We pot electronics boxes by hand with a two-part glue, and both the mixing ratio and the bead vary with the operator. We need a floor-standing gantry dispensing machine that meters, mixes and lays the glue.

1. Volume is 200 machines a year. Works cost is at most EUR 12,000 each.
2. The boxes measure 89.4 × 179.4 × 35 mm outside. The machine holds four, in two pairs. The operator changes one pair while the other is filled.
3. The needle reaches any point over 550 × 250 mm, with 150 mm of height. It returns to a point within 0.1 mm and crosses at 400 mm/s or more. The machine checks where a box lies before filling it.
4. The moving head carries a tool of 5 kg.
5. The glue is five parts resin to one part hardener by volume. The resin holds a filler that settles. Store at least 15 litres of resin and 3 litres of hardener. Deliver 10 cm³/s mixed. Glue lines are rated 10 bar. The needle must not drip between boxes.
6. Mixed glue sets within minutes. Whatever is filled with it must be replaceable in 5 minutes.
7. Floor space is 1,800 mm wide and 1,400 mm deep with doors shut, screen included. Height is at most 2,400 mm. Mass is at most 350 kg, empty. Boxes are loaded standing, at 750 to 1,000 mm above the floor.
8. Supply is single-phase 220 V, 1,200 W, and compressed air at 0.6 MPa.
9. The emergency stop follows ISO 13850. It removes drive power, the needle does not fall, and releasing the button starts nothing.
10. The machine stands in a workshop at 10 to 35 °C. Electrics can't be reached without a key or a tool.

The designer's answer:

**What the boxes and the glue ask for**

Four boxes side by side, with room for fingers between them, take about 480 × 180 mm. I give the needle 650 × 300 × 200 mm of travel. At its lowest it stands 4 mm above the table, so it reaches the floor of every nest. The load cases are a 5 kg tool at the far end of the beam, a stop from 500 mm/s, and 10 bar in the glue lines.

**A still table under a moving beam**

A table moving front to back would be simpler than a moving beam. However, it would carry both stations, about 540 × 260 mm, so the pair being loaded would move under the operator's hands. The table therefore stands still and the beam moves.

The beam could be driven at both ends. That adds a servo, a drive and a ball screw to every machine, and the cost aim speaks against it. I drive it at the right end and let the left end rest on one rail and one block.

The price is a turning moment on the right carriage. With estimated masses of 24 kg for the beam and 13 kg for head and tool, at 5 m/s² it is 5 × (13 × 0.86 + 24 × 0.53) = 120 N m. The carriage blocks stand 70 mm apart, two at each end, so each takes 120 / 0.07 / 2 = 860 N. In a hard stop past the limit switch, at 19 m/s², it is 3.3 kN. A size 15 block of this length is rated at about 8 kN.

**Keeping the beam from twisting**

The beam's base is an extruded 6063 channel, 126 mm wide with an 11 mm floor. An open channel is weak in twist: its torsion constant is about 66,000 mm⁴. A 5 kg tool hangs 265 mm ahead of its back face, which makes 13 N m. If the left block gave no hold, the channel alone would turn 0.006 rad over 788 mm, or 2.3 mm at the lowered needle.

A floor twice as thick would add 4 kg and make the channel only 7 times as stiff. For about the same mass I screw a closed box section, 120 × 60 × 5 mm and 960 mm long, to the back. Its torsion constant is 2.35 million mm⁴, 36 times that of the channel.

The left rail sits on a welded steel bridge of 80 × 50 × 5 mm tube with posts 823 mm apart. At most about 220 N comes onto it, and it sags 220 × 823³ / (48 × 210,000 × 460,000) = 0.03 mm.

**Three axes, thrust against need**

A toothed belt on a 20-tooth, 3 mm pulley moves 60 mm per turn. A 1.27 N m motor would then push with only 133 N and need a reducer. Ball screws driven 1:1 avoid that.

| Axis | Motor | Lead | Rated thrust | Speed |
|---|---|---|---|---|
| Front to back (Y) | 400 W | 10 mm | 700 N | 500 mm/s |
| Across (X) | 200 W | 20 mm | 180 N | 500 mm/s |
| Up and down (Z) | 100 W | 5 mm | 350 N | 250 mm/s |

The long X screw has the 20 mm lead because it then turns at 1,500 rpm. A 10 mm lead would need 3,000 rpm, and a 15 mm screw held 880 mm apart should stay below about 2,400 rpm, or it may whip.

Past its limit switch Y has as little as 6.5 mm before the bumper. Stopping there takes 0.5² / (2 × 0.0065) = 19 m/s², or about 710 N for 37 kg and some 450 N more for the spinning screw, coupling and rotor, against a peak of 2,100 N. Polyurethane bumpers catch what the switch or drive loses in delay.

On Z the tool weighs 49 N. Its lever to the single rail is about 150 mm, which puts 49 × 150 / 41 = 180 N on each of the two blocks. A ball screw of this lead runs back under load, so the Z motor has a spring-applied brake.

X and Y share their carriages, bearing blocks, motor plates and end caps. Each screw is held by an angular-contact pair at the motor end and floats in a plain ball bearing at the other, so it can grow with heat.

**Pumps under the tanks, not on the head**

Pumps at the needle would shorten the metered line. Two of them weigh 2 × 2.68 = 5.4 kg, more than the whole tool may weigh. They hang under the tanks instead, each below a ball valve that keeps its tank shut during pump service.

Both are 3 cm³ gear pumps. Resin at 200 rpm gives 10 cm³/s and hardener at 40 rpm gives 2 cm³/s. At 10 bar a pump needs 10⁶ × 3×10⁻⁶ / 2π = 0.48 N m before losses, and its motor gives 0.9 N m. A pressure switch ends the cycle at 8 bar, and a bypass opens at 10 bar.

The tanks are 304 stainless, with 256 and 110 mm bores and 380 mm of height: 19.6 and 3.6 litres. Air at 0.05 MPa feeds the pumps. At the relief valve's 0.07 MPa the resin lid lifts with about 4.3 kN, or 720 N on each of six M8 screws. A 60 rpm paddle is there to keep the filler up.

A drip tray lies under both tanks. With a rim of 25 mm it would hold about 5 litres, not a full resin tank, and the rest could reach the mains wiring and the floor where the operator stands. I give it a rim of 120 mm, which makes it 7.4 × 2.8 × 1.2 = 25 litres, enough for the 23.2 litres of both tanks. The rear panel's earth wire runs round the tray, and the screen's mains lead keeps about 25 mm from its corner.

The two hoses run up a mast and hang in a 1,000 mm arch to the head, while the furthest corner is 870 mm away. In the energy chains they would take a longer way round and bend to 70 mm on X.

**Two fluids that meet only in the throw-away tube**

Each component has its own bore, 6 mm spool and seals in an aluminium valve body. One 20 mm air cylinder moves both spools through a yoke, so neither can open alone. At 0.5 MPa it pushes with 157 N. Against it stand 2 × 28 N from 10 bar on the spool ends, plus seal friction.

On closing, the last 2.5 mm of stroke draws 28 × 2.5 = 70 mm³ back from each outlet passage, against dripping. The hardener's check valve shuts against this, so only the resin side pulls glue back from the tube. The channel behind the rod seals is open, so a leak shows and runs out.

A static mixer needs no motor, but all its mixing work comes out of the line pressure. I use a disposable tube with an element driven at 1,000 rpm. One M30 sleeve releases the tube and its element.

**What 200 a year allows**

- **Cabinet:** sawn 40 × 40 × 2 mm steel tube, MIG welded, with laser-cut and folded skins of 1.2 and 1.5 mm. None of it needs a die or a mould, only jigs for drilling and welding. Shims at the door pivots and rubber washers at the side panels take up weld error.
- **Module bases:** X and Y use about 390 m of one channel a year, enough for its own die. It is sawn to length, and only rail seats and holes are machined.
- **Table:** 15 mm aluminium 6061, about 48 kg. Steel of that thickness would add 92 kg and break the mass limit.
- **Riser and bridge:** welded first, then ground or milled where the axes sit.
- **Carriages, plates and valve body:** milled 6061.
- **Belt hood:** printed from PA12 powder, which saves a mould.

**Wiring, stopping and cooling**

Cables rise through the table into one energy chain beside Y and a second on the beam. The stop button acts on a safety relay. It first starts a quick stop, sets the Z brake and shuts the glue valve. After 0.2 s it opens safe torque off and two contactors in series, and vents the tanks. Restart takes a reset and then the start button. Two 120 mm fans cool the electrical bay.

**Building and servicing it**

Weld and coat the frame, then fit skins, doors and the pre-wired backplate. Next come table, bridge, riser, fixtures and tanks. Build Y on the riser, X on Y, and Z on X. Round and diamond pins locate these modules. The left bridge and its block have clearance holes and are set parallel with a dial gauge. The valve is built on the bench and goes on as one unit. Chains, mast, hoses and rear panels come last. The rear service panel carries no equipment and comes off to reach the pumps.

**Check against the brief**

1. Cost: not costed; parts and working hours have to be priced against the EUR 12,000 before release. The single-ended drive, shared module parts and sheet work without dies serve it.
2. Four boxes in two pairs: met. Changing one pair while the other is filled: missed as it stands. The work area has no guard or light curtain, so before release it needs a risk assessment and a guard that keeps hands from the moving beam and head, yet lets one pair be changed while the other is filled. Its floor space, cost and mass have to be worked out, with 350 − 322 = 28 kg left for the guard and the screw brake.
3. Reach: met, 650 × 300 × 200 mm. Speed: met by the drives, 500 mm/s. Return within 0.1 mm: to be tested. About 30 mm of open channel remains between the right support and the first spine screws, and it will give most. The camera passes over all four nests; finding a box in its picture is to be tested.
4. Tool of 5 kg: met, 49 N against 350 N of thrust, and 180 N on short blocks rated at about 5 kN.
5. Storage: met, 19.6 and 3.6 litres to the brim. Flow: 12 cm³/s at the pumps; the loss in hoses and mixer has to be worked out for glue at 10 °C, whose viscosity must be asked of the buyer, and then tested. Also to be tested are the ratio, with the hardener pump turning slowly, whether the paddle stops the filler settling, the 10 bar rating and dripping.
6. Five-minute change: to be tested. The valve's lower face, the hardener nozzle and the end of the mixer shaft also touch glue and must be wiped.
7. Size: met without the guard, 1,634 mm wide with the screen, about 1,220 mm deep with the hoses at their furthest forward, and 2,160 mm high. Mass: estimated at 302 to 322 kg without guard and screw brake, to be weighed. Loading height: met, 874 mm. The screen's centre is only 852 mm up, low for someone standing, so the monitor arm must be made taller.
8. Power: servos, computer, screen and 24 V supply add up to 1,105 W at rated output, before losses. Below 1,105 / 1,200 = 92% efficiency, full load would break the limit, so meeting it isn't shown. The draw over a filling cycle has to be worked out before release, and the drives' torque limited if it is too high. Running draw is then to be tested. Air: met, regulated to 0.5 MPa.
9. Emergency stop: provided as described, to be tested. The panel behind the button is grey, so a yellow disc of 60 mm lies round the button as the background that ISO 13850 asks for. A needle that does not fall: missed as it stands. The Z brake holds the screw through the toothed belt, so the needle would fall if that belt broke. Before release a spring-applied brake must act on the screw itself; its size, and the room and mass it takes on the head, have to be worked out.
10. Closed electrics: met by locked doors and screwed panels. Bay temperature at 35 °C is to be tested.

The model still lacks the guard, the screw brake and the taller monitor arm.

design.py (build123d, millimetres) builds the pieces and their assembly, and ends with product, the parts list, where each made piece names the folder of its shop programs. Part 1 of 5:

FILE: design.py
"""Gantry glue dispenser: a two-part metering and mixing machine on a steel cabinet."""

import contextlib
import functools
import math

from build123d import *


# Cabinet
CAB_W, CAB_D, FRAME_LOW, FRAME_TOP = 1200, 1050, 95, 850
TUBE, TUBE_WALL, TUBE_R = 40, 2, 3
SIDE = CAB_W / 2
INNER = SIDE - TUBE
SILL, LINTEL = FRAME_LOW + TUBE, FRAME_TOP - TUBE
MULLION_X, STILE_X, MIDDLE_Y = 250, -315, 640
DOOR_TOP, PC_DOOR_TOP, DOOR_SPLIT = 675, 570, -165
BAY_LEFT, BAY_RIGHT, BAY_FLOOR = STILE_X + TUBE / 2, MULLION_X - TUBE / 2, DOOR_TOP + TUBE
PC_LEFT = MULLION_X + TUBE / 2
SKIN, SHEET, PAN = 1.2, 1.5, 20
DOOR_GAP, PIVOT_IN, PIVOT_Y = 3, 16, 11
DOOR_PLAY, PANEL_PLAY, PANEL_GAP = 2, 3, 1.5  # above each door; above and beside each side panel
DOOR_SHIM, PANEL_WASHER = 1.5, 3.5  # they take up what the welded openings leave of that play
DOOR_LIP, LIP_GAP = 12, 0.3  # the left door's lip lies behind the middle door
PIVOTS = (-INNER + DOOR_GAP + PIVOT_IN, BAY_RIGHT - DOOR_GAP - PIVOT_IN, INNER - DOOR_GAP - PIVOT_IN)
POST_X, POST_TUBE, POST_R = -166, 20, 2.5  # stop post behind the paired doors
PULL_W, PULL_H, PULL_LIP, SIDE_PULL_Y = 34, 96, 4, 470
KEY_BOW, KEY_EYE, KEY_RING = 16, 23, 16
LOCK_IN, LOCK_L, CAM_T, CLINCH_HOLE = 18, 41, 2, 8.65
CATCH_Z, CATCH_SCREW, CATCH_T = 500, 16, 4  # magnetic catch of the left door
FOOT_PAD, FOOT_PAD_T, PAD_T, TABLE_PAD = 120, 16, 10, 60
TABLE_BOLTS = [(s * (INNER - TABLE_PAD / 2), y) for s in (-1, 1) for y in (70, 690, 980)]
BACK_PILOTS, PANEL_PILOTS, SIDE_PILOTS = (-500, -60, 60), (290, 540), (110, 550, 720, 950)
INLET_SEAM, INLET_PILOTS, REAR_PILOTS = -300, (-500, -330), (-270, 60, 500)  # the back: a fixed inlet panel and a service panel
PILOT, FLANGE_HOLE = 3.3, 12
PANEL_X, PANEL_Z, BUTTON_PITCH, BUTTON_Z, METER_X, METER_Z = 415, 710, 110, 20, 101, -45
PANEL_SCREW_Z, PANEL_T = 116, 2
TRAY_Z, TRAY_H, TRAY_D, SLIDE_T, SLIDE_Z, SLIDE_HOLES, TRAY_OUT = 722, 19, 300, 12.7, 733, (60, 260), 220
TRAY_X, BAY_HALF = (BAY_LEFT + BAY_RIGHT) / 2, (BAY_RIGHT - BAY_LEFT) / 2 + TUBE_R
TRAY_W = 2 * (BAY_HALF - SLIDE_T)
BAY_DEEP, BAY_DROP, BAY_LEADS = 340, 4, (150, 775)  # the keyboard bay is shut at its back
GLAND_Y, GLAND_Z, GLAND_HOLE = 900, 307, 20.2
TABLE_T = 15
TABLE = FRAME_TOP + TABLE_T
LOOM_HOLE, MAST_HOLE, WAY_D, TABLE_EARTH = (470, 68), (40, 960), 44, (290, 545)

# Left bridge and right riser
BRIDGE_X, BRIDGE_POSTS, BRIDGE_FRONT, BRIDGE_L, BRIDGE_SEAT = -550, (42, 865), 12, 880, 1163
BRIDGE_W, BRIDGE_H, BRIDGE_SKIM, POST_SIZE, POST_FOOT, POST_HEAD, POST_BOLT = 80, 50, 0.5, 50, 12, 20, 33
BRIDGE_SECTION, POST_SECTION, BRIDGE_CAP_T = (BRIDGE_W, BRIDGE_H, 5, 6), (POST_SIZE, POST_SIZE, 4, 5), 4
BRIDGE_LOW = BRIDGE_SEAT + BRIDGE_SKIM - BRIDGE_H
BRIDGE_RAIL_Y, BRIDGE_RAIL_L = 70, 760
RISER_X, RISER_Y, RISER_W, RISER_L, RISER_TOP = 520, 460, 116, 712, 1097
RISER_BASE_T, RISER_TOP_T, RISER_WALL = 8, 11.5, 3
RISER_BOLTS = [(s * 69, y) for s in (-1, 1) for y in (-330, 0, 330)]
RISER_DOWELS = [(-69, -280), (-69, 280)]

# Profile rail EG15 and its blocks
RAIL_W, RAIL_H, RAIL_PITCH, RAIL_GRIP, BLOCK_W, BLOCK_H, BLOCK_HOLES = 15, 12.5, 60, 7.2, 34, 24, 13

# X and Y modules: x runs from the motor end, y across, z up from the mounting face
HALF, WALL, WALL_H, SHOULDER, FLAT, ROOF, COVER_T = 63, 7, 53, 63, 31.5, 75.5, 2.5
FLOOR, SEAT, AXIS_H, RAIL_V, CAP_T = 11, 10, 42, 37, 12
MOTOR_U, MOTOR_PLATE_T, FIXED_U, BLOCK_T, RAIL_U = 125, 14, 189, 20, 210
SERVO_HOLE = 35 * math.cos(math.radians(45))  # 60 mm servo flange, holes on 70
PLATE_EAR, PLATE_DOWEL, BLOCK_EAR, BLOCK_DOWEL, EAR_H = 41, 50, 30, 40, 12
RETAINER_HOLE, RETAINER_T, BUMPER_H, CABLE_V, CABLE_H = 15, 4, 60, -42, 28
PROUD = 0.6  # gap under each bearing retainer: more than a matched pair's width strays, so the outer rings are always clamped
PAIR_U, PAIR_T, Z_PAIR_T = FIXED_U - PROUD, 16, 14
CAP_SCREWS = [(-45, 5.5), (45, 5.5), (-59.5, 44), (59.5, 44)]
COVER_SCREW = 20
MODULE_EARTH, HEAD_EARTH = (FIXED_U - 10, CABLE_V), (58, 14)
CARRIAGE_L, WING, WING_TOP, WING_SCREW = 130, 12, 80, 55
CARRIAGE_BLOCKS = [(u, v) for u in (-35, 35) for v in (-RAIL_V, RAIL_V)]
NUT_HOLE = 19 * math.cos(math.radians(45))  # DIN 69051 flange, holes on 38
FLAG_V, FLAG_H, FLAG_LOW, FLAG_T, FLAG_LEG, Z_FLAG_LEG = 12, 29, 19.5, 1.5, 24, 16
Y_FRONT, Y_LENGTH, Y_AT, Y_RANGE, Y_RAIL_L, Y_IDLE, Y_LEAD = 80, 740, 530, (-155, 145), 480, 692, 10
X_RIGHT, X_LENGTH, HEAD_X, X_RANGE, X_RAIL_L, X_IDLE, X_LEAD = 612, 1250, -202, (-140, 510), 840, 1060, 20
# Limit, home, limit. A limit trips 2.5 past the range, and leaves Y 6.5 and X 15.5 to brake in before the bumper
Y_SWITCHES, X_SWITCHES, SWITCH_SCREW, SWITCH_THREAD = (226, 290, 555), (235, 299, 914), 10, 6
Y_MOUNTS = [(77, -45), (77, 45)] + [(u, v) for u in (260, 440, 620) for v in (-14, 14)]
SADDLE_MOUNTS = [(u, v) for u in (37, 117) for v in (-45, 45)]
Y_DOWELS, X_DOWELS = [(100, 0), (660, 0)], [(77, -45), (77, 45)]
BRACKET_MOUNTS = [(X_RIGHT - BRIDGE_X + u, v) for u in (-20, 20) for v in (5, 45)]
SADDLE_T, BRACKET_T, UPRIGHT_T, PLATE_T, PLATE_HALF = 20, 10, 15, 12, 79
BEAM_BACK, BRACKET_Y = 560, 520
BEAM_LOW = RISER_TOP + WING_TOP + SADDLE_T
BEAM_Z = BEAM_LOW + HALF
SADDLE_SCREWS, SADDLE_DOWELS, BRACKET_SCREWS = (-45, 0, 45), (-60, 60), (-8, 8)
SPINE_U, SPINE_L, SPINE_H, SPINE_D, SPINE_WALL = 168, 960, 120, 60, 5  # box section behind the beam
SPINE_SCREWS = [(SPINE_U + 30 + 150 * k, v) for k in range(7) for v in (-49, 49)]

# Z module
Z_HALF, Z_WALL_H, Z_SHOULDER, Z_FLAT, Z_ROOF, Z_AXIS_H, Z_WING_TOP = 42, 49, 59, 33, 73.5, 50, 80
Z_TOP, Z_LENGTH, Z_HEAD_T, Z_AT, Z_RANGE, Z_LEAD = 1464, 399, 18, 1285, (-145, 55), 5
Z_BACK = BEAM_BACK - WING_TOP - PLATE_T
Z_RAIL_U, Z_RAIL_L, Z_BLOCKS, Z_SWITCHES, Z_SWITCH_V = 44, 332, (-16, 25), (157, 200, 378), 27
Z_CARRIAGE_L, Z_WING_SCREW, Z_FLAG_H, TOOL_PLATE_L = 100, 26, (40, 50), 170
Z_MOUNTS = [(u, v) for u in (145, 228, 265) for v in (-22, 22)]
Z_DOWELS = [(160, -22), (250, -22)]
Z_CAP_D, Z_CAP_T, Z_CAP_BORE, Z_CAP_SPIGOT, Z_CAP_HOLE = 37, 2.5, 19, 21.9, 10.5  # bearing cap
Z_NUT_HOLES = [(s * 16 * math.cos(math.radians(30)), t * 8) for s in (-1, 1) for t in (-1, 1)]  # holes on 32
Z_CAP_SCREWS = [(-22, 5.5), (22, 5.5), (-38.5, 40), (38.5, 40)]
Z_END_DOWELS, Z_BUMPER_H = [(-33, 5.5), (33, 5.5)], 33  # they set both bearing blocks to the base
Z_PLATE_SCREWS = [(v, w) for v in (-22, 22) for w in (24, 58)]
Z_HOOD_SCREWS, HOOD_GRIP = [(-30, 12), (40, 12)], 11
Z_MOTOR_V, Z_PLATE_T, Z_PLATE_END, Z_PLATE_CUT, Z_HOOD_H, PULLEY_R, PULLEY_U = 81, 6, 106, (52, 25), 27, 9.15, -9
Z_SERVO_HOLE, Z_SERVO_FLANGE = 23 * math.cos(math.radians(45)), 5  # 40 mm servo flange, holes on 46
Z_BACK_SCREWS = {"bracket": (45, 25), "solenoid": (100, 20), "camera": (345, 15)}
Z_CABLE_U, Z_PILOT_SLOT = 36, 30.2
CAMERA_U, CAMERA_V, CAMERA_W, CAMERA_SIZE, CAMERA_PLATE_T = 366, 91, 83, 29, 3

# Mixing valve: origin on the needle's axis, at the underside of the body
TOOL_Y, VALVE_Z, VALVE_HALF, VALVE_H = 295, 1174, 28, 65
VALVE_BACK = Z_BACK - Z_WING_TOP - PLATE_T - TOOL_Y
SPOOL_X, SPOOL_Z, STROKE = 10.5, 26, 6  # one bore along Y for each component
CHAMBER_D, CHAMBER_Y, SEAL_D, SEAL_T, SEAT_Y, BACKUP_T = 9, -2, 12, 4, 10, 0.5
LANTERN_L, LANTERN_BORE, LANTERN_WAIST, PORT_D, PORT_Y = 10, 8, 10, 4, 18
SPOOL_D, SPOOL_NOSE, SPOOL_END, NECK_D, NECK, NECK_CONE, TAIL_D = 6, 9, 50.5, 3.5, (16, 21), 1.5, 3
YOKE_Y, YOKE_T, YOKE_PLAY, GLAND_T, CHANNEL_W = 45, 3, 0.1, 4, 36
CYLINDER_W, CYLINDER_L, CYLINDER_HOLE = 34, 28, 12
CYLINDER_SCREWS = [(-CYLINDER_HOLE, SPOOL_Z - CYLINDER_HOLE), (CYLINDER_HOLE, SPOOL_Z + CYLINDER_HOLE)]
HOSE_X, HOSE_Z = 42, 100
VALVE_SCREWS = [(x, z) for x in (-23, 23) for z in (9, 55)]
VALVE_DOWELS = [(-23, 38), (23, 38)]
GEAR_CIRCLE, GEAR_SINK = 44, 18
SOCKET_D, SOCKET_DEPTH, RESIN_X, HARDENER_X, SEAL_Z, HUB_Z = 30, 15, -5.5, 7.5, 33, 41
CUP_D, CUP_L, CUP_BORE, CUP_DEPTH, SHAFT_HOLE = 19.9, 25.9, 17, 22.4, 6.6
HUB_D, HUB_L, HUB_BORE, SHANK_D, SHANK_L, STUB_FLATS, STUB_L = 16, 20, 15, 6, 27, 5, 9
SLEEVE_D, SLEEVE_L, SLEEVE_BORE, COLLAR_FLATS, COLLAR_H = 20, 76, 12.2, 32, 10
SLEEVE_THREAD, SLEEVE_RELIEF, RELIEF_D, BELL_D, BELL_L, BELL_RIM = 9, 2.5, 28, 24.5, 13, 6
TIP_Z = -160

# Locating pins: the second of a pair is relieved
LOCATOR_L, LOCATOR_GRIP, LOCATOR_PLAY, LOCATOR_LAND, LOCATOR_RELIEF = 16, 0.03, 0.03, 1, 0.75

# Hinge pin and bush
PIN_FLATS, PIN_HEAD, PIN_RELIEF, PIN_THREAD, PIN_D, PIN_L = 10, 4, 1.5, 5.1, 4.6, 16
BUSH_D, BUSH_L, BUSH_FLANGE, BUSH_BORE = 10.1, 6, 14, 4.8

# Energy chains: pitch, height, width, bend radius, links that lie still, links that roll, reach of the moving end
X_CHAIN = dict(pitch=36, high=20, wide=36, radius=70, still=17, rolling=16, end=195)
Y_CHAIN = dict(pitch=58, high=22, wide=46, radius=111, still=8, rolling=10, end=-75)
X_CHAIN_AT, Y_CHAIN_AT, CHAIN_SCREW = (-150, 583, 1341), (637, 715, 1139), 7
LINK_FLOOR, TIE_W, TIE_T = 3, 3.6, 1
X_TRAY_SCREWS, Y_TRAY_SCREWS, X_TRAY_V, Y_TRAY_H = (215, 430, 725, 1050), (170, 350, 530, 710), -48, 17
X_TRAY_RUN, Y_TRAY_RUN = 355, 165  # the trays reach as far as the chains roll down
Y_BRACKET_SCREWS, CHAIN_TRAY_T, Y_BRACKET_T, X_BRACKET_T = [(-12, 60), (12, 60)], 2, 4, 3

# Tanks: centre, shell, lid, bolt circle and bolts of the lid, its O-ring's bore, bolt circle and rim of the collar, filler plug
TANK_A = dict(at=(-215, 860), shell=260, lid=320, circle=294, bolts=6, ring=268, seat=282, collar=300, filler=(10, -92))
TANK_B = dict(at=(255, 820), shell=114, lid=160, circle=144, bolts=4, ring=118, seat=136, collar=154, filler=(0, -36))
TANK_LOW, TANK_TOP, TANK_WALL, TANK_PLATE, COLLAR_T = 600, 980, 2, 10, 8
LID_CORD, LID_GROOVE_W, LID_GROOVE_H = 5, 6.6, 3.9  # the lid seats on the flange, and the groove sets the squeeze
LID_TOP = TANK_TOP + TANK_PLATE
PUMP_HOLE, PUMP_GROOVE, TANK_FLOOR, DRIP_T = 28, 1.6, 12, 1
COCK_W, COCK_H, COCK_HOLE, COCK_GRIP, OUTLET_D = 72, 40, 16, 10, 14  # shut-off valve between tank and pump
PUMP_TOP, PUMP_PORT, PUMP_SOCKET = TANK_LOW - TANK_FLOOR - COCK_H, 35, 138
LID_A_PORTS = {"air": (100, -25), "gauge": (80, 65), "level": (-98, 0), "relief": (-68, -70)}
LID_B_PORTS = {"air": (0, 0), "level": (36, 14), "relief": (-9, 39)}
INLET_Z, INLET_REACH, INLET_TURN = 38, 100, -55
PILLAR, PILLAR_D, PILLAR_H, STAND_T, STIRRER_HOLE = 46, 16, 60, 6, 30
# Stirrer bearings: heights are counted from the top of the lid
HOUSING_D, HOUSING_L, HOUSING_FLANGE, HOUSING_T, HOUSING_CIRCLE, HOUSING_BORE = 38, 50, 66, 6, 54, 24
HOUSING_RING, HOUSING_GROOVE, RACE_D, RACE_T, RACE_SPAN, LIP_D, LIP_T = 34, (-7, -3.7), 28, 8, 36, 30, 7
STIRRER_D, STIRRER_L, STIRRER_TOP, JOURNAL_D, TRACK_D, TRACK_L, PADDLE_T = 16, 390, 32, 12, 15, 18, 3
HOUSING_PILOT, RACE_SEAT, LOWER_RACE = HOUSING_D - 0.04, RACE_D - 0.02, HOUSING_T - RACE_T - RACE_SPAN

# Mast, monitor and fixtures
MAST_X, MAST_Y, MAST_TOP, MAST_FOOT, MAST_BOLT, CELL, ARM_L, BAR_L = -35, 990, 1805, 12, 38, 30, 450, 210
CLAMP_X, CLAMP_SCREW, TOWER_X, TOWER_Z, TOWER_D, TOWER_BASE, TIER = (-85, -15), 21, 36, 1861, 44, 110, 63
MONITOR_X, MONITOR_Z, MONITOR_W, MONITOR_H, MONITOR_BACK, VESA = 802, 852, 380, 255, 25, 75
MAST_SINK, RIBBED_T = 9, 0.8  # a head and its lock washer lie within the foot
ARM_SCREWS, ARM_T, TOWER_BRACKET_T, CORE_D = (90, 165), 6, 3, 6.8
FIXTURES, FIXTURE_Y, FIXTURE_W, FIXTURE_T, FIXTURE_BOLT = (-140, 140), 335, 260, 15, 115
NESTS, NEST_W, NEST_L, NEST_DEPTH, NEST_LEAD = (-55, 55), 90, 180, 6, 2

# Electrical bay
BACK_Y, BACK_T, BACK_LEFT, BACK_RIGHT = MIDDLE_Y - TUBE / 2, 4, -545, 215
DRIVES_X, STEPPERS_X, DRIVE_Z, DRIVE_HOLE, STEPPER_HOLE = (-470, -390, -310), (-225, -165), 580, 85, 55
FANS_X, FAN_Z, FAN_HOLE = (-450, -320), 745, 52.5
DIN_Z, DIN_LEFT, DIN_L, DIN_HOLES = 340, -520, 520, (15, 260, 505)
BOARD_X, BOARD_Z, BOARD_W, BOARD_H, BOARD_T, BOARD_R, BOARD_HOLE, STANDOFF, STANDOFF_D = 60, 580, 200, 100, 2, 2, (95, 45), 10, 4.2
FILTER_X, FILTER_HOLE, PC_AT, PC_HOLE = 90, 50, (410, 340), (65, 160)
EARTH_AT, REAR_EARTH, FLOOR_EARTH, PANEL_EARTHS, DOOR_EARTH = (170, 200), (-230, -270), (-230, 520), ((500, 70), (700, 0)), (32, 130)
STUD_FLANGE, WASHER_T, LUG_T, LUG_END = 0.8, 0.5, 0.8, (-16, 0, 3)
EARTH_BAR_AT, EARTH_BAR_T, EARTH_BAR_HOLE, EARTH_WAYS = (-330, 160), 8, 59, range(-48, 49, 8)
PASS_HOLES, PASS_D = [(-90, 450), (170, 450)], 44
BOARD_PLUGS = {"supply": (-78, -43), "Y switches": (-48, -43), "X switches": (-20, -43), "Z switches": (18, -43), "panel": (46, -43), "tanks": (74, -43),
               "brake": (-78, 43), "solenoid": (-62, 43), "mixer": (-46, 43), "stirrer": (-24, 43), "tower": (24, 43), "card": (68, 40)}

# Inlet panel: x to the right, y up from the middle of the frame
REAR_Z, REAR_HALF = (FRAME_LOW + FRAME_TOP) / 2, (FRAME_TOP - FRAME_LOW - TUBE) / 2
MAINS_AT, ISOLATOR_AT, INLET_EARTH, MAINS_PLUG_AT = (-522, -240), (-522, 150), (-460, -270), (-250, 1110, 0)
AIR_AT, TANK_AIR_AT, AIR_WAY_AT, DUMP_AT, AIR_HOLE, AIR_PORT = (-430, 150), (-430, -60), (-345, -130), (-450, -170), 30, (22, 30)
FEED_AT = (ISOLATOR_AT[0], REAR_Z + ISOLATOR_AT[1])  # gland in the backplate, in line with the isolator

X, Y, Z = Vector(1, 0, 0), Vector(0, 1, 0), Vector(0, 0, 1)
PITCH = {3: 0.5, 4: 0.7, 5: 0.8, 6: 1, 8: 1.25, 10: 1.5, 12: 1.75, 16: 2}
CLEAR = {3: 3.4, 4: 4.5, 5: 5.5, 6: 6.6, 8: 9}
SINK = {4: 8, 5: 10, 6: 11, 8: 15}
POINT = math.tan(math.radians(20))  # slope of a 140 degree drill's point
RELIEF = 0.3  # between two flanges at a corner
STEEL, DC01, STAINLESS, ALU, PROFILE = "mild steel S235", "steel DC01", "stainless steel 304", "aluminium 6061-T6", "aluminium 6063-T6"
PAINT, GREY, SILVER, BLACK = "#a9b1a7 paint", "#8f9190 paint", "#c4c6c8 paint", "black plastic"


# ---------------------------------------------------------------- features

PIECES, NOTED = {}, {}


def piece(name, **entry):
    """Enters a piece in the parts list, and keeps the holes and threads that its function cuts."""
    def enter(function):
        @functools.cache
        @functools.wraps(function)
        def make():
            NOTED.update(threads=make.threads, holes=make.holes)
            return function()
        make.title, make.entry, make.threads, make.holes, make.places = name, entry, [], [], []
        PIECES[name] = make
        return make
    return enter


def made(name, material, finish="aluminium", **words):
    return piece(name, folder=name.lower().replace(" ", "_"), material=material, finish=finish, **words)


def bought(name, sold_as, grams, finish="steel", material="steel", **words):
    return piece(name, bought=sold_as, grams=grams, finish=finish, material=material, **words)


def grid(xs, ys, zs):
    return [(x, y, z) for x in xs for y in ys for z in zs]


def both(size):
    return -size, size


def around(circle, count, z, start=0):
    turns = [math.radians(start + 360 * k / count) for k in range(count)]
    return [(circle / 2 * math.cos(a), circle / 2 * math.sin(a), z) for a in turns]


def block(xs, ys, zs, mode=Mode.ADD):
    with Locations((min(xs), min(ys), min(zs))):
        Box(*(abs(b - a) for a, b in (xs, ys, zs)), align=Align.MIN, mode=mode)


def rods(d, points, way, length, mode=Mode.ADD):
    with Locations(*[Plane(origin=p, z_dir=way) for p in points]):
        Cylinder(d / 2, length, align=(Align.CENTER, Align.CENTER, Align.MIN), mode=mode)


def drill(d, points, way, depth, kind="drill", **more):
    rods(d, points, way, depth, Mode.SUBTRACT)
    NOTED["holes"].extend(dict(kind=kind, d=d, at=Vector(p), way=way, depth=depth, **more) for p in points)


def thread(d, points, way, length, pitch=None, male=False):
    for p in points:
        NOTED["threads"].append({"male": male, "d": d, "pitch": pitch or PITCH[d], "from": tuple(Vector(p)), "to": tuple(Vector(p) + way * length)})


def tap(d, points, way, depth, blind=False, pitch=None):
    """Tapped holes; a blind one is drilled three pitches deeper."""
    pitch = pitch or PITCH[d]
    drill(d, points, way, depth, "tap", pitch=pitch)
    if blind:
        rods(round(d - pitch + 0.01, 1), points, way, depth + 3 * pitch, Mode.SUBTRACT)
    thread(d, points, way, depth, pitch)


def ream(d, points, way, depth, lead=0, blind=False):
    """H7 holes, with a lead-in chamfer if they take a bearing or a pilot; a blind one is drilled 1 deeper."""
    drill(d, points, way, depth, "ream", lead=lead)
    if blind:
        rods(d - 0.2, points, way, depth + 1, Mode.SUBTRACT)
    if lead:
        with Locations(*[Plane(origin=p, z_dir=way) for p in points]):
            Cone(d / 2 + lead, d / 2, lead, align=(Align.CENTER, Align.CENTER, Align.MIN), mode=Mode.SUBTRACT)


def counterbore(d, points, way, depth, sink):
    drill(CLEAR[d], points, way, depth)
    drill(SINK[d], points, way, sink)


def hexagon(flats, at, way, length, mode=Mode.ADD):
    with BuildSketch(Plane(origin=at, z_dir=way)) as section:
        RegularPolygon(flats / 2, 6, major_radius=False)
    extrude(section.sketch, length, mode=mode)


def slab(plane, width, height, radius, length, mode=Mode.ADD):
    with BuildSketch(plane) as section:
        RectangleRounded(width, height, radius)
    extrude(section.sketch, length, mode=mode)


def turned(outline):
    """Revolves a list of (radius, z) about Z."""
    with BuildSketch(Plane.XZ) as section:
        Polygon(*outline, align=None)
    revolve(section.sketch, Axis.Z)


def mirrored(half):
    """A whole section from the corners of its right half."""
    return [*half, *[(-v, w) for v, w in reversed(half)]]


def prism(corners, start, length, rounded=(), radius=0):
    """Extrudes a section of (y, z) corners along X; those listed as rounded take a cutter's radius."""
    with BuildSketch(Plane.YZ.offset(start)) as section:
        Polygon(*corners, align=None)
        if rounded:
            fillet([c for c in section.vertices() if any(math.dist((abs(c.X), c.Y), r) < 0.01 for r in rounded)], radius)
    extrude(section.sketch, length, dir=X)


def fold(start, end, out, up, leg, t):
    """A right-angle bend of inside radius t and its flange. It starts on the outer face along start-end, runs out, and turns up."""
    start, end = Vector(start), Vector(end)
    with BuildSketch(Plane(origin=start, x_dir=out, z_dir=out.cross(up))) as section:
        with BuildLine():
            CenterArc((0, 2 * t), 2 * t, -90, 90)
            Polyline((2 * t, 2 * t), (2 * t, leg), (t, leg), (t, 2 * t))
            CenterArc((0, 2 * t), t, -90, 90)
            Line((0, t), (0, 0))
        make_face()
    extrude(section.sketch, (end - start).length, dir=(end - start).normalized())


def pan(xs, ys, depth, t, ends=None):
    """A sheet on z = 0 with four flanges folded up; the corners are relieved. ends: the depths of the left and the right flange."""
    (x0, x1), (y0, y1), e = xs, ys, 2 * t
    block((x0 + e, x1 - e), (y0 + e, y1 - e), (0, t))
    for y, out in ((y0 + e, -Y), (y1 - e, Y)):
        fold((x0 + e + RELIEF, y, 0), (x1 - e - RELIEF, y, 0), out, Z, depth, t)
    for x, out, leg in zip((x0 + e, x1 - e), (-X, X), ends or (depth, depth)):
        fold((x, y0 + e + RELIEF, 0), (x, y1 - e - RELIEF, 0), out, Z, leg, t)


def box_tube(length, wide=TUBE, high=TUBE, wall=TUBE_WALL, radius=TUBE_R):
    with BuildSketch(Plane.YZ) as section:
        RectangleRounded(wide, high, radius)
        RectangleRounded(wide - 2 * wall, high - 2 * wall, max(radius - wall, 0.5), mode=Mode.SUBTRACT)
    extrude(section.sketch, length)


def ring(outer, inner, length):
    with BuildPart() as part:
        with BuildSketch():
            Circle(outer / 2)
            Circle(inner / 2, mode=Mode.SUBTRACT)
        extrude(amount=length)
    return part.part


def o_ring(bore, cord):
    with BuildPart() as part:
        Torus((bore + cord) / 2, cord / 2)
    return part.part


def ring_groove(middle, wide, top, depth):
    with BuildSketch(Plane.XY.offset(top)) as section:
        Circle((middle + wide) / 2)
        Circle((middle - wide) / 2, mode=Mode.SUBTRACT)
    extrude(section.sketch, -depth, mode=Mode.SUBTRACT)


# ---------------------------------------------------------------- standard fasteners

HEADS = {"Screw": ("ISO4762", {3: (5.5, 3, 2.5), 4: (7, 4, 3), 5: (8.5, 5, 4), 6: (10, 6, 5), 8: (13, 8, 6)}),
         "Button screw": ("ISO7380", {3: (5.7, 1.65, 2), 4: (7.6, 2.2, 2.5)})}
THIN_NUTS = {"M16": (16, 24, 8), "M16x1.5": (16, 24, 8)}


@functools.cache
def screw(d, length, kind="Screw"):
    standard, sizes = HEADS[kind]
    head, high, key = sizes[d]
    crown = [(head / 2, 0.9 * high), (0.45 * head, high)] if kind == "Screw" else [(head / 2, 0.15 * high), (0.4 * head, 0.65 * high), (0.23 * head, high)]

    @piece(f"{kind} M{d}x{length}", bought=f"{standard} M{d}x{length}")
    def make_screw():
        with BuildPart() as part:
            turned([(0, -length), (0.4 * d, -length), (d / 2, 0.1 * d - length), (d / 2, 0), (head / 2, 0), *crown, (0, high)])
            hexagon(key, (0, 0, high), -Z, 0.55 * high, Mode.SUBTRACT)
        return part.part
    make_screw.d, make_screw.length = d, length
    return make_screw


def button(d, length):
    return screw(d, length, "Button screw")


@functools.cache
def set_screw(d, length):
    @piece(f"Set screw M{d}x{length}", bought=f"ISO4026 M{d}x{length}")
    def make_set_screw():
        with BuildPart() as part:
            turned([(0, -length), (0.38 * d, -length), (d / 2, 0.12 * d - length), (d / 2, 0), (0, 0)])
            hexagon(d / 2, (0, 0, 0), -Z, 0.39 * length, Mode.SUBTRACT)
        return part.part
    make_set_screw.length = length
    return make_set_screw


@functools.cache
def dowel(d, length):
    @piece(f"Dowel {d}x{length}", bought=f"ISO2338 {d}x{length}")
    def make_dowel():
        with BuildPart() as part:
            rods(d, [(0, 0, 0)], Z, length)
            chamfer(part.edges().filter_by(GeomType.CIRCLE), d / 10)
        return part.part
    return make_dowel


@functools.cache
def diamond_pin(d):
    """Its head bears on two lands toward Y: it stops the turning, and leaves the distance to the round dowel free."""
    @bought(f"Diamond pin {d}x{LOCATOR_L}", f"hardened diamond locating pin {d} x {LOCATOR_L}, shank ground {LOCATOR_GRIP} over for a press fit, lands e7", round(0.08 * d * d, 1))
    def make_diamond_pin():
        r, lands, seat = (d + LOCATOR_GRIP) / 2, (d - LOCATOR_PLAY) / 2, LOCATOR_L / 2
        with BuildPart() as part:
            turned([(0, 0), (r - 0.5, 0), (r, 0.5), (r, seat), (lands, seat), (lands, LOCATOR_L - 1), (lands - 0.5, LOCATOR_L), (0, LOCATOR_L)])
            with BuildSketch(Plane.XY.offset(seat)):
                Circle(d)
                Polygon(*mirrored([(LOCATOR_LAND / 2, -r), (r - LOCATOR_RELIEF, 0), (LOCATOR_LAND / 2, r)]), align=None, mode=Mode.SUBTRACT)
            extrude(amount=LOCATOR_L - seat, mode=Mode.SUBTRACT)
        return part.part
    return make_diamond_pin


@functools.cache
def thin_nut(size):
    d, flats, high = THIN_NUTS[size]

    @piece(f"Thin nut {size}", bought=f"ISO4035 {size}")
    def make_thin_nut():
        with BuildPart() as part:
            hexagon(flats, (0, 0, 0), Z, high)
            drill(d, [(0, 0, 0)], Z, high)
        return part.part
    return make_thin_nut


@piece("Lock nut", bought="ISO10511 M4")
def make_lock_nut():
    with BuildPart() as part:
        hexagon(7, (0, 0, 0), Z, 3.2)
        turned([(0, 3.2), (3.3, 3.2), (2.8, 5), (0, 5)])
        drill(4, [(0, 0, 0)], Z, 5)
    return part.part


@piece("Tapping screw", bought="TAPPING 4.2x13")
def make_tapping_screw():
    with BuildPart() as part:
        turned([(0, -13), (0.4, -13), (2.1, -9.6), (2.1, 0), (4, 0), (4, 2), (2.6, 3.5), (0, 3.5)])
        block(both(2), both(0.5), (2, 3.5), Mode.SUBTRACT)
        block(both(0.5), both(2), (2, 3.5), Mode.SUBTRACT)
    return part.part


make_tapping_screw.length = 13


@piece("Clinch nut", bought="CLINCH M6")
def make_clinch_nut():
    with BuildPart() as part:
        turned([(3, -0.9), (4.35, -0.9), (4.35, 0), (5.5, 0), (5.5, 4), (3, 4)])
    return part.part


@piece("Standoff", bought=f"STANDOFF M3x{STANDOFF + BACK_T}")
def make_standoff():
    return ring(STANDOFF_D, 3, STANDOFF + BACK_T)


# ---------------------------------------------------------------- cabinet frame

def frame_tube(length, bushes=(), pilots=(), side_pilots=()):
    """A frame tube along X with its outer face toward -Y, vented on the inner face."""
    with BuildPart() as part:
        box_tube(length)
        drill(4, [(length / 2 + 15, TUBE / 2, 0)], -Y, TUBE_WALL)
        for x, face in bushes:
            ream(10, [(x, PIVOT_Y - TUBE / 2, face * TUBE / 2)], -face * Z, TUBE_WALL)
        for x, z in pilots:
            drill(PILOT, [(x, TUBE / 2, z)], -Y, TUBE_WALL)
        for x in side_pilots:
            drill(PILOT, [(x, FLANGE_HOLE - TUBE / 2, TUBE / 2)], -Z, TUBE)
    return part.part


@made("Corner post", STEEL, PAINT)
def make_corner_post():
    return frame_tube(FRAME_TOP - FRAME_LOW)


@made("Front sill", STEEL, PAINT)
def make_front_sill():
    return frame_tube(2 * INNER, bushes=[(x + INNER, 1) for x in PIVOTS])


@made("Front rail", STEEL, PAINT)
def make_front_rail():
    return frame_tube(2 * INNER, pilots=[(x + INNER, PANEL_Z + PANEL_SCREW_Z - LINTEL - TUBE / 2) for x in PANEL_PILOTS])


@made("Long rail", STEEL, PAINT)
def make_long_rail():
    return frame_tube(2 * INNER, pilots=[(x + INNER, 0) for x in sorted({*BACK_PILOTS, *INLET_PILOTS, *REAR_PILOTS})])


@made("Side rail", STEEL, PAINT)
def make_side_rail():
    return frame_tube(CAB_D - 2 * TUBE, side_pilots=[y - TUBE for y in SIDE_PILOTS])


@made("Mullion", STEEL, PAINT)
def make_mullion():
    return frame_tube(LINTEL - SILL)


@made("Door header", STEEL, PAINT)
def make_door_header():
    return frame_tube(BAY_RIGHT + INNER, bushes=[(x + INNER, -1) for x in PIVOTS[:2]])


@made("Panel rail", STEEL, PAINT)
def make_panel_rail():
    return frame_tube(INNER - PC_LEFT, bushes=[(PIVOTS[2] - PC_LEFT, -1)],
                      pilots=[(x - PC_LEFT, PANEL_Z - PANEL_SCREW_Z - PC_DOOR_TOP - TUBE / 2) for x in PANEL_PILOTS])


@made("Stile", STEEL, PAINT)
def make_stile():
    return frame_tube(LINTEL - BAY_FLOOR)


@made("Door post", STEEL, PAINT)
def make_door_post():
    with BuildPart() as part:
        box_tube(DOOR_TOP - SILL, POST_TUBE, POST_TUBE, TUBE_WALL, POST_R)
        drill(4, [(100, POST_TUBE / 2, 0)], -Y, TUBE_WALL)
        drill(PILOT, grid([CATCH_Z - SILL + s for s in both(CATCH_SCREW)], [0], [POST_TUBE / 2]), -Z, TUBE_WALL)
    return part.part


@made("Foot pad", STEEL, PAINT)
def make_foot_pad():
    with BuildPart() as part:
        slab(Plane(origin=(FOOT_PAD / 2 - TUBE / 2, FOOT_PAD / 2 - TUBE / 2, 0)), FOOT_PAD, FOOT_PAD, TUBE_R, FOOT_PAD_T)
        tap(16, [(0, 0, 0)], Z, FOOT_PAD_T)
    return part.part


@made("Table pad", STEEL, PAINT)
def make_table_pad():
    with BuildPart() as part:
        slab(Plane.XY, TABLE_PAD, TABLE_PAD, 3, PAD_T)
        tap(8, [(0, 0, PAD_T)], -Z, PAD_T)
    return part.part


@bought("Foot stem", "levelling foot M16 x 100, base 70", 190, "zinc steel")
def make_foot_stem():
    with BuildPart() as part:
        turned([(0, 20), (15, 20), (11, 27), (0, 27)])
        hexagon(19, (0, 0, 27), Z, 9)
        rods(16, [(0, 0, 36)], Z, 84)
        thread(16, [(0, 0, 36)], Z, 84, male=True)
    return part.part


@bought("Foot base", "levelling foot M16 x 100, base 70", 80, BLACK, "PA6-GF30")
def make_foot_base():
    with BuildPart() as part:
        turned([(0, 0), (35, 0), (35, 8), (18, 20), (0, 20)])
        fillet(part.edges().filter_by(GeomType.CIRCLE).filter_by(lambda e: e.radius > 30), 2.5)
    return part.part


# ---------------------------------------------------------------- cabinet skins

@made("Floor", DC01, PAINT)
def make_floor():
    edge, front, gap = SIDE - PAN - 2, PAN + 2 * SHEET, 1
    with BuildPart() as part:
        with BuildSketch():
            with Locations((0, CAB_D / 2)):
                Rectangle(2 * edge, CAB_D - 2 * front)
            with Locations(*[(s * (SIDE - TUBE / 2), y) for s in (-1, 1) for y in (TUBE / 2, MIDDLE_Y, CAB_D - TUBE / 2)], (MULLION_X, TUBE / 2)):
                Rectangle(TUBE + 2 * gap, TUBE + 2 * gap, mode=Mode.SUBTRACT)
            with Locations((POST_X, TUBE / 2)):
                Rectangle(POST_TUBE + 2 * gap, TUBE + 2 * gap, mode=Mode.SUBTRACT)
            with Locations((DRIVES_X[1], 480)), GridLocations(20, 1, 12, 1):
                SlotOverall(100, 6, rotation=90, mode=Mode.SUBTRACT)  # cooling air inlet
        extrude(amount=SHEET)
        fold((330, front, 0), (470, front, 0), -Y, Z, 18, SHEET)  # stop for the right door
        drill(CLEAR[4], [(PC_AT[0] + x, PC_AT[1] + y, 0) for x, y, _ in grid(both(PC_HOLE[0]), both(PC_HOLE[1]), [0])], Z, SHEET)
        drill(5, grid(BACK_PILOTS, [BACK_Y - TUBE / 2], [0]), Z, SHEET)
    return part.part


@made("Keyboard bay", DC01, PAINT)
def make_keyboard_bay():
    """Its walls rise to the table, so that nothing on the tray can reach the electrical bay."""
    half, deep, floor = BAY_HALF, BAY_DEEP - 2 * SHEET, BAY_FLOOR - BAY_DROP
    high = FRAME_TOP - floor - 2
    with BuildPart() as part:
        block(both(half - SHEET), (0, deep), (0, SHEET))
        for s in (-1, 1):
            fold((s * (half - SHEET), 0, 0), (s * (half - SHEET), deep - RELIEF, 0), s * X, Z, high, SHEET)
            drill(CLEAR[4], grid([s * half], [y - TUBE for y in SLIDE_HOLES], [SLIDE_Z - floor]), s * X, SHEET)
        fold((SHEET + RELIEF - half, deep, 0), (half - SHEET - RELIEF, deep, 0), Y, Z, high, SHEET)
        drill(GLAND_HOLE, [(BAY_LEADS[0] - TRAY_X, BAY_DEEP, BAY_LEADS[1] - floor)], -Y, SHEET)
    return part.part


@made("Blank cover", DC01, PAINT)
def make_blank_cover():
    with BuildPart() as part:
        pan((0, BAY_LEFT - TUBE + INNER), (0, LINTEL - BAY_FLOOR), PAN, SKIN)
    return part.part


SIDE_HALF = (LINTEL - SILL - PANEL_PLAY) / 2
SIDE_Z = SILL + SIDE_HALF


def side_pan(front, back):
    """A side panel, with its X along the cabinet's depth and its origin at half height."""
    pan((front + PANEL_GAP, back - PANEL_GAP), both(SIDE_HALF), PAN, SKIN)
    for s in (-1, 1):
        drill(5, grid([y for y in SIDE_PILOTS if front < y < back], [s * SIDE_HALF], [FLANGE_HOLE]), -s * Y, SKIN)


@bought("Panel washer", "self-adhesive rubber washer 5 x 14 x 3.5", 0.5, "black rubber", "rubber EPDM")
def make_panel_washer():
    return ring(14, 5, PANEL_WASHER)


@made("Side panel", DC01, PAINT)
def make_side_panel():
    with BuildPart() as part:
        side_pan(TUBE, MIDDLE_Y - TUBE / 2)
        slab(Plane(origin=(SIDE_PULL_Y, 0, 0)), PULL_W, PULL_H, 2, SKIN, Mode.SUBTRACT)
    return part.part


@made("Vent panel", DC01, PAINT)
def make_vent_panel():
    with BuildPart() as part:
        side_pan(MIDDLE_Y + TUBE / 2, CAB_D - TUBE)
        with BuildSketch():
            with Locations((775, SIDE_Z - 300)), GridLocations(85, 20, 2, 13):
                SlotOverall(70, 6)
        extrude(amount=SKIN, mode=Mode.SUBTRACT)
        drill(GLAND_HOLE, [(GLAND_Y, SIDE_Z - GLAND_Z, 0)], Z, SKIN)
    return part.part


REAR_EDGE, REAR_TOP = SIDE - TUBE / 2, REAR_HALF + 12


@made("Rear panel", DC01, PAINT)
def make_rear_panel():
    """It carries nothing, and comes off to reach the pumps."""
    left = INLET_SEAM + PANEL_GAP
    with BuildPart() as part:
        slab(Plane(origin=((left + REAR_EDGE) / 2, 0, 0)), REAR_EDGE - left, 2 * REAR_TOP, 5, SKIN)
        drill(5, grid(REAR_PILOTS, both(REAR_HALF), [0]), Z, SKIN)
    return part.part


def air_holes(z):
    return [(x + s, y, z) for x, y in (AIR_AT, TANK_AIR_AT) for s in both(AIR_HOLE)]


def dump_holes(z):
    return [(DUMP_AT[0] + s, DUMP_AT[1], z) for s in both(Z_BACK_SCREWS["solenoid"][1])]


@made("Inlet panel", DC01, PAINT)
def make_inlet_panel():
    """It stays on the frame, with the isolator and the air controls on its outside."""
    t, opening = SHEET, (LINTEL - SILL) / 2 - 3
    with BuildPart() as part:
        block((-REAR_EDGE, INLET_SEAM - 2 * t), both(REAR_TOP), (0, t))
        fold((INLET_SEAM - 2 * t, -opening, 0), (INLET_SEAM - 2 * t, opening, 0), X, Z, PAN, t)
        drill(5, grid(INLET_PILOTS, both(REAR_HALF), [0]), Z, t)
        drill(16.2, [(*MAINS_AT, 0)], Z, t)
        drill(22.5, [(*ISOLATOR_AT, 0)], Z, t)
        drill(GLAND_HOLE, [(*AIR_WAY_AT, 0)], Z, t)
        drill(CLEAR[4], air_holes(0) + dump_holes(0), Z, t)
    return part.part


# ---------------------------------------------------------------- doors: origin on the pivot, at the lower edge of the outer face

PAIR_W = BAY_RIGHT - DOOR_SPLIT - 1.5 * DOOR_GAP
PC_DOOR_W = INNER - PC_LEFT - 2 * DOOR_GAP
PULL_IN, PAIR_PULL_Z, PC_PULL_Z = 62, 395, 345


def door_height(top):
    return top - SILL - 2 * DOOR_GAP - DOOR_PLAY


def door(width, top, hand, pull_z, locked, meeting=PAN, lip=0):
    """hand is 1 for a door that reaches to the right of its pivot. Y runs down the door, Z into the cabinet. meeting: the depth of its free edge."""
    edge, high, level = hand * (width - PIVOT_IN), door_height(top), SILL + DOOR_GAP - pull_z
    with BuildPart() as part:
        pan(sorted((-hand * PIVOT_IN, edge)), (-high, 0), PAN, SKIN, (PAN, meeting)[::hand])
        if lip:
            corner = 2 * SKIN + RELIEF
            fold((edge - hand * SKIN, corner - high, meeting), (edge - hand * SKIN, -corner, meeting), Z, hand * X, lip, SKIN)
        slab(Plane(origin=(edge - hand * (PULL_IN + 8 * locked), level, 0)), PULL_W, PULL_H, 2, SKIN, Mode.SUBTRACT)
        if locked:
            drill(16.2, [(edge - hand * LOCK_IN, level, 0)], Z, SKIN)
        drill(CLINCH_HOLE, [(0, 0, PIVOT_Y)], -Y, SKIN)
        drill(CLINCH_HOLE, [(0, -high, PIVOT_Y)], Y, SKIN)
    return part.part


@made("Left door", DC01, PAINT)
def make_left_door():
    """Its lip is caught between the door post and the middle door, so one lock shuts both."""
    return door(PAIR_W, DOOR_TOP, 1, PAIR_PULL_Z, False, PAN - 2 * SKIN, DOOR_LIP)


@made("Middle door", DC01, PAINT)
def make_middle_door():
    return door(PAIR_W, DOOR_TOP, -1, PAIR_PULL_Z, True, PAN - SKIN - LIP_GAP)


@made("Right door", DC01, PAINT)
def make_right_door():
    return door(PC_DOOR_W, PC_DOOR_TOP, -1, PC_PULL_Z, True)


@made("Hinge bush", "acetal (POM)", "white plastic")
def make_hinge_bush():
    with BuildPart() as part:
        turned([(BUSH_BORE / 2, -DOOR_GAP), (BUSH_FLANGE / 2, -DOOR_GAP), (BUSH_FLANGE / 2, 0), (BUSH_D / 2, 0),
                (BUSH_D / 2, BUSH_L - 0.5), (BUSH_D / 2 - 0.5, BUSH_L), (BUSH_BORE / 2, BUSH_L)])
    return part.part


@bought("Door shim", "nylon shim washer 5 x 12, 0.5 to 3.5 thick, picked to leave 0.5 of play", 0.2, "white plastic", "PA6")
def make_door_shim():
    return ring(12, 5, DOOR_SHIM)


@made("Hinge pin", "alloy steel 42CrMo4", "zinc steel")
def make_hinge_pin():
    with BuildPart() as part:
        hexagon(PIN_FLATS, (0, 0, 0), -Z, PIN_HEAD)
        turned([(0, 0), (PIN_D / 2, 0), (PIN_D / 2, PIN_RELIEF), (3, PIN_RELIEF), (3, PIN_THREAD - 0.7), (PIN_D / 2, PIN_THREAD),
                (PIN_D / 2, PIN_L - 0.5), (PIN_D / 2 - 0.5, PIN_L), (0, PIN_L)])
        thread(6, [(0, 0, PIN_THREAD)], -Z, PIN_THREAD - PIN_RELIEF, male=True)
    return part.part


def barbs(half, behind, wide):
    """The two catches of a snap-in part, behind a sheet that lies on z = 0."""
    for s in (-1, 1):
        with BuildSketch(Plane.XZ.offset(-wide / 2)) as catch:
            Polygon((s * (half - 0.5), behind), (s * (half + 0.6), behind), (s * (half - 0.5), behind + 6), align=None)
        extrude(catch.sketch, wide, dir=-Y)


@bought("Flush pull", "snap-in flush pull 42 x 106, undercut", 18, "#8e958d plastic", "ABS")
def make_flush_pull():
    with BuildPart() as part:
        slab(Plane.XY, PULL_W + 8, PULL_H + 10, 3, -2)
        slab(Plane.XY, PULL_W - 0.4, PULL_H - 0.4, 2, 16)
        barbs(PULL_W / 2, SKIN, 14)
        slab(Plane.XY, PULL_W - 3.4, PULL_H - 3.4, 2, 14.5, Mode.SUBTRACT)
        slab(Plane.XY, PULL_W - 3.4 - 2 * PULL_LIP, PULL_H - 3.4, 2, -2, Mode.SUBTRACT)  # a fingertip hooks behind either lip
    return part.part


@bought("Lock barrel", "cam lock M16 x 1.5, 40 long", 45, "dark grey paint", "zinc")
def make_lock_barrel():
    with BuildPart() as part:
        turned([(5.05, -5), (10, -5), (12, -3), (12, 0), (8, 0), (8, LOCK_L - 1), (5.05, LOCK_L - 1)])
        thread(16, [(0, 0, 0)], Z, LOCK_L - 1, pitch=1.5, male=True)
    return part.part


@bought("Lock plug", "cam lock M16 x 1.5, 40 long", 20, "chrome", "zinc")
def make_lock_plug():
    with BuildPart() as part:
        rods(10, [(0, 0, -5)], Z, LOCK_L + 5)
        block(both(3.4), both(3.4), (LOCK_L, LOCK_L + 1.8))
        block(both(0.8), both(3.5), (-5, 10), Mode.SUBTRACT)
        tap(4, [(0, 0, LOCK_L + 1.8)], -Z, 9)
    return part.part


@bought("Key", "cam lock key with a plastic bow", 6, BLACK, "brass")
def make_key():
    """Origin: at its shoulder; the blade points to +Z."""
    with BuildPart() as part:
        block(both(0.75), both(3.45), (0, 14.5))  # the cuts are left out
        slab(Plane(origin=(-2, 0, -KEY_EYE / 2 - 2), x_dir=Y, z_dir=X), KEY_BOW + 4, KEY_EYE + 4, 7, 4)
        drill(5, [(-2, 0, 1 - KEY_EYE)], X, 4)
    return part.part


@bought("Key ring", "split key ring 16", 0.4, "chrome")
def make_key_ring():
    return o_ring(KEY_RING - 1.2, 1.2)


@made("Lock cam", DC01, "zinc steel")
def make_lock_cam():
    with BuildPart() as part:
        with BuildSketch():
            with Locations((-12, 0)):
                SlotOverall(38, 14)
            Rectangle(7, 7, mode=Mode.SUBTRACT)
        extrude(amount=CAM_T)
    return part.part


@bought("Door catch", "magnetic catch 45 x 14, 12 N", 22, "white plastic", "ABS")
def make_door_catch():
    """Origin: between its screws; its poles face -Y."""
    with BuildPart() as part:
        block(both(22.5), (SKIN - PAN - POST_TUBE / 2, -7), (0, 14))
        block(both(22.5), both(7), (0, CATCH_T))
        drill(CLEAR[4], grid(both(CATCH_SCREW), [0], [0]), Z, CATCH_T)
    return part.part


@piece("Cam washer", bought="ISO7089 M4")
def make_cam_washer():
    return ring(9, 4.3, 0.8)


# ---------------------------------------------------------------- keyboard tray

@made("Keyboard tray", DC01, PAINT)
def make_keyboard_tray():
    with BuildPart() as part:
        pan(both(TRAY_W / 2), (0, TRAY_D), TRAY_H, SHEET)
        for s in (-1, 1):
            drill(CLEAR[4], grid([s * TRAY_W / 2], SLIDE_HOLES, [SLIDE_Z - TRAY_Z]), -s * X, SHEET)
    return part.part


@made("Tray pull", DC01, PAINT)
def make_tray_pull():
    with BuildPart() as part:
        block(both(35), (-15, 30), (0, SHEET))
        fold((-35, -15, 0), (35, -15, 0), -Y, Z, 14, SHEET)
    return part.part


@bought("Slide channel", "ball-bearing drawer slide 300 with hold-in detent", 150, "zinc steel")
def make_slide_channel():
    with BuildPart() as part:
        block((0, SLIDE_T - 2), (TUBE + 1, TRAY_D + TUBE), (-11, 11))
        block((6, SLIDE_T), (0, TRAY_D + TUBE), both(8.1), Mode.SUBTRACT)
        tap(4, grid([0], SLIDE_HOLES, [0]), X, 6)
    return part.part

@bought("Slide runner", "ball-bearing drawer slide 300 with hold-in detent", 90, "zinc steel")
def make_slide_runner():
    with BuildPart() as part:
        block((6.1, SLIDE_T), (4, TRAY_D + 30), both(8))
        tap(4, grid([SLIDE_T], SLIDE_HOLES, [0]), -X, SLIDE_T - 6.1)
    return part.part


@bought("Keyboard", "USB keyboard 360 x 125", 480, BLACK, "ABS")
def make_keyboard():
    with BuildPart() as part:
        slab(Plane.XY, 360, 125, 6, 14)
        with Locations((0, 0, 17)), GridLocations(19, 22, 18, 5):
            Box(16, 18, 6)
    return part.part


@bought("Mouse", "USB mouse", 90, "#8b9089 plastic", "ABS")
def make_mouse():
    with BuildPart() as part:
        slab(Plane.XY, 60, 105, 27, 38)
        fillet(part.edges().group_by(Axis.Z)[-1], 24)
    return part.part


# ---------------------------------------------------------------- control panel: Y runs down, Z into the cabinet

@made("Control panel", "aluminium 5052-H32", "#9fa1a7 paint")
def make_control_panel():
    with BuildPart() as part:
        block((-160, INNER - PANEL_X - 0.5), both(PANEL_SCREW_Z + 10), (0, PANEL_T))
        drill(22.5, grid((-BUTTON_PITCH, 0, BUTTON_PITCH), [-BUTTON_Z], [0]), Z, PANEL_T)  # IEC 60947 22 mm holes
        for x in both(METER_X):
            slab(Plane(origin=(x, -METER_Z, 0)), 45, 45, 0.5, PANEL_T, Mode.SUBTRACT)  # IEC 61554 cut-out
        drill(5, grid([x - PANEL_X for x in PANEL_PILOTS], both(PANEL_SCREW_Z), [0]), Z, PANEL_T)
    return part.part


def operator(outline):
    """A 22 mm panel device: the given head, a threaded neck and its contact block."""
    turned([*outline, (14.5, -4), (14.5, 0), (11, 0), (11, 14), (9.5, 14), (9.5, 48), (0, 48)])
    thread(22, [(0, 0, 0)], Z, 14, pitch=1.5, male=True)


@bought("Selector", "22 mm selector switch 24 V: hand, auto, and reset with spring return", 45, "#23263a plastic", "PA6")
def make_selector():
    with BuildPart() as part:
        operator([(0, -10), (12, -10), (12, -4)])
        block(both(3), both(12), (-24, -10))
    return part.part


@bought("Start button", "22 mm push button switch 24 V", 40, "#24694c plastic", "PA6")
def make_start_button():
    with BuildPart() as part:
        operator([(0, -13), (11, -13), (11.5, -10), (14.5, -10)])
    return part.part


@bought("Stop button", "22 mm emergency stop switch, two NC contacts", 60, "#c0282e plastic", "PA6")
def make_stop_button():
    with BuildPart() as part:
        operator([(0, -34), (10, -33), (17, -30.5), (20, -27), (20, -21), (10, -18), (10, -4)])
    return part.part


@bought("Stop disc", "self-adhesive yellow disc 60 x 1 for an emergency stop button, bore 30", 2, "#f0c419 plastic", "ABS")
def make_stop_disc():
    return ring(60, 30, 1)


@bought("Isolator", "rotary main switch 230 V 20 A, 22 mm hole", 110, "#c0282e plastic", "PA6")
def make_isolator():
    with BuildPart() as part:
        operator([(0, -12), (24, -12), (24, -4)])
        block(both(4), both(22), (-28, -12))
    return part.part


@bought("Ring nut", "ring nut M22 x 1.5", 4, BLACK, "PA6")
def make_ring_nut():
    with BuildPart() as part:
        hexagon(27, (0, 0, 0), Z, 6)
        tap(22, [(0, 0, 0)], Z, 6, pitch=1.5)
    return part.part


@bought("Panel meter", "48 x 48 snap-in panel display 24 V 2 W, with alarm contact", 120, BLACK, "ABS")
def make_panel_meter():
    with BuildPart() as part:
        slab(Plane.XY, 48, 48, 2, -7)
        block(both(19), (-19, 6), (-7, -6.4), Mode.SUBTRACT)
        rods(6, grid((-15, -5, 5, 15), [15], [-7]), -Z, 0.8)
        slab(Plane.XY, 44.6, 44.6, 1, 65)
        barbs(22.5, PANEL_T, 10)
        block(both(20.8), both(20.8), (0, 63), Mode.SUBTRACT)
    return part.part


def grommet(hole, bore, sheet):
    """For a sheet that lies on z = 0; without a bore it is blind."""
    r = hole / 2
    with BuildPart() as part:
        turned([(bore / 2, -4), (r + 1, -4), (r + 3, 0), (r, 0), (r, sheet), (r + 1, sheet), (r, sheet + 3), (bore / 2, sheet + 3)])
    return part.part


@bought("Grommet", "rubber grommet for a 20 mm hole", 3, "black rubber", "rubber")
def make_grommet():
    return grommet(GLAND_HOLE, 15, SHEET)


@bought("Blind grommet", "blind rubber grommet for a 20 mm hole", 4, "black rubber", "rubber")
def make_blind_grommet():
    return grommet(GLAND_HOLE, 0, SKIN)


@bought("Plate grommet", "rubber grommet for a 44 mm hole", 9, "black rubber", "rubber")
def make_plate_grommet():
    return grommet(PASS_D, 36, BACK_T)


def gland(d, flats, high, bore, ways):
    with BuildPart() as part:
        hexagon(flats, (0, 0, 0), -Z, high)
        rods(d, [(0, 0, 0)], Z, 12)
        drill(bore, grid(ways, [0], [-high]), Z, high + 12)
        thread(d, [(0, 0, 0)], Z, 12, pitch=1.5, male=True)
    return part.part


@bought("Mains gland", "cable gland with cord grip, M16 x 1.5", 12, BLACK, "PA6")
def make_mains_gland():
    return gland(16, 20, 20, 9, [0])


@bought("Monitor gland", "cable gland with cord grip for two cables, M20 x 1.5", 16, BLACK, "PA6")
def make_monitor_gland():
    return gland(20, 24, 20, 6.2, both(3.6))


@bought("Gland nut", "gland lock nut M20 x 1.5", 3, BLACK, "PA6")
def make_gland_nut():
    with BuildPart() as part:
        hexagon(26, (0, 0, 0), Z, 6)
        tap(20, [(0, 0, 0)], Z, 6, pitch=1.5)
    return part.part


# ---------------------------------------------------------------- table

def bridge_bolts(z):
    return [(BRIDGE_X + x, post + y, z) for post in BRIDGE_POSTS for x, y, _ in grid(both(POST_BOLT), both(POST_BOLT), [0])]


def collar_bolts(tank, z):
    return around(tank["seat"], 4, z, 45)


@made("Table", ALU)
def make_table():
    top = TABLE_T
    with BuildPart() as part:
        slab(Plane(origin=(0, CAB_D / 2, 0)), CAB_W, CAB_D, TUBE_R, top)
        counterbore(8, [(x, y, top) for x, y in TABLE_BOLTS], -Z, top, 8.5)
        tap(8, bridge_bolts(top) + [(RISER_X + x, RISER_Y + y, top) for x, y in RISER_BOLTS], -Z, top)
        ream(8, [(RISER_X + x, RISER_Y + y, top) for x, y in RISER_DOWELS], -Z, top)
        tap(6, [(MAST_X + x, MAST_Y + y, top) for x, y, _ in grid(both(MAST_BOLT), both(MAST_BOLT), [0])], -Z, top)
        for x in FIXTURES:
            tap(6, grid((x - FIXTURE_BOLT, x + FIXTURE_BOLT), (FIXTURE_Y - FIXTURE_BOLT, FIXTURE_Y + FIXTURE_BOLT), [top]), -Z, top)
            ream(5, grid([x], (FIXTURE_Y - FIXTURE_BOLT, FIXTURE_Y + FIXTURE_BOLT), [top]), -Z, top)
        for tank in (TANK_A, TANK_B):
            drill(tank["shell"] + 3, [(*tank["at"], top)], -Z, top)
            drill(CLEAR[6], [Vector(*tank["at"]) + p for p in collar_bolts(tank, top)], -Z, top)
        drill(WAY_D, [(*LOOM_HOLE, top), (*MAST_HOLE, top)], -Z, top)
        tap(4, [(*TABLE_EARTH, 0)], Z, 9, blind=True)
        tap(6, grid([SIDE], ARM_SCREWS, [top / 2]), -X, 14, blind=True)
    return part.part


@bought("Table grommet", "push-in rubber grommet for a 44 mm hole", 14, "black rubber", "rubber")
def make_table_grommet():
    with BuildPart() as part:
        turned([(19, 2), (24, 2), (25.5, 0), (WAY_D / 2 + 0.15, 0), (WAY_D / 2 + 0.15, 1 - TABLE_T), (21, -TABLE_T), (19, -TABLE_T)])
    return part.part


@made("Fixture", ALU)
def make_fixture():
    with BuildPart() as part:
        slab(Plane.XY, FIXTURE_W, FIXTURE_W, 6, FIXTURE_T)
        for x in NESTS:
            slab(Plane(origin=(x, 0, FIXTURE_T)), NEST_W, NEST_L, 9, -NEST_DEPTH, Mode.SUBTRACT)
        chamfer([edge for rim in part.faces().sort_by(Axis.Z)[-1].inner_wires() for edge in rim.edges()], NEST_LEAD)
        counterbore(6, grid(both(FIXTURE_BOLT), both(FIXTURE_BOLT), [FIXTURE_T]), -Z, FIXTURE_T, 6.5)
        ream(5, grid([0], both(FIXTURE_BOLT), [FIXTURE_T]), -Z, FIXTURE_T)
    return part.part


@bought("Workpiece", "potting box 90 x 180 x 35", 80, "#a4aaa6 plastic", "ABS", prop=True)
def make_workpiece():
    with BuildPart() as part:
        slab(Plane.XY, NEST_W - 0.6, NEST_L - 0.6, 10, 35)
        slab(Plane.XY.offset(2), NEST_W - 4.6, NEST_L - 4.6, 8, 35, Mode.SUBTRACT)
    return part.part
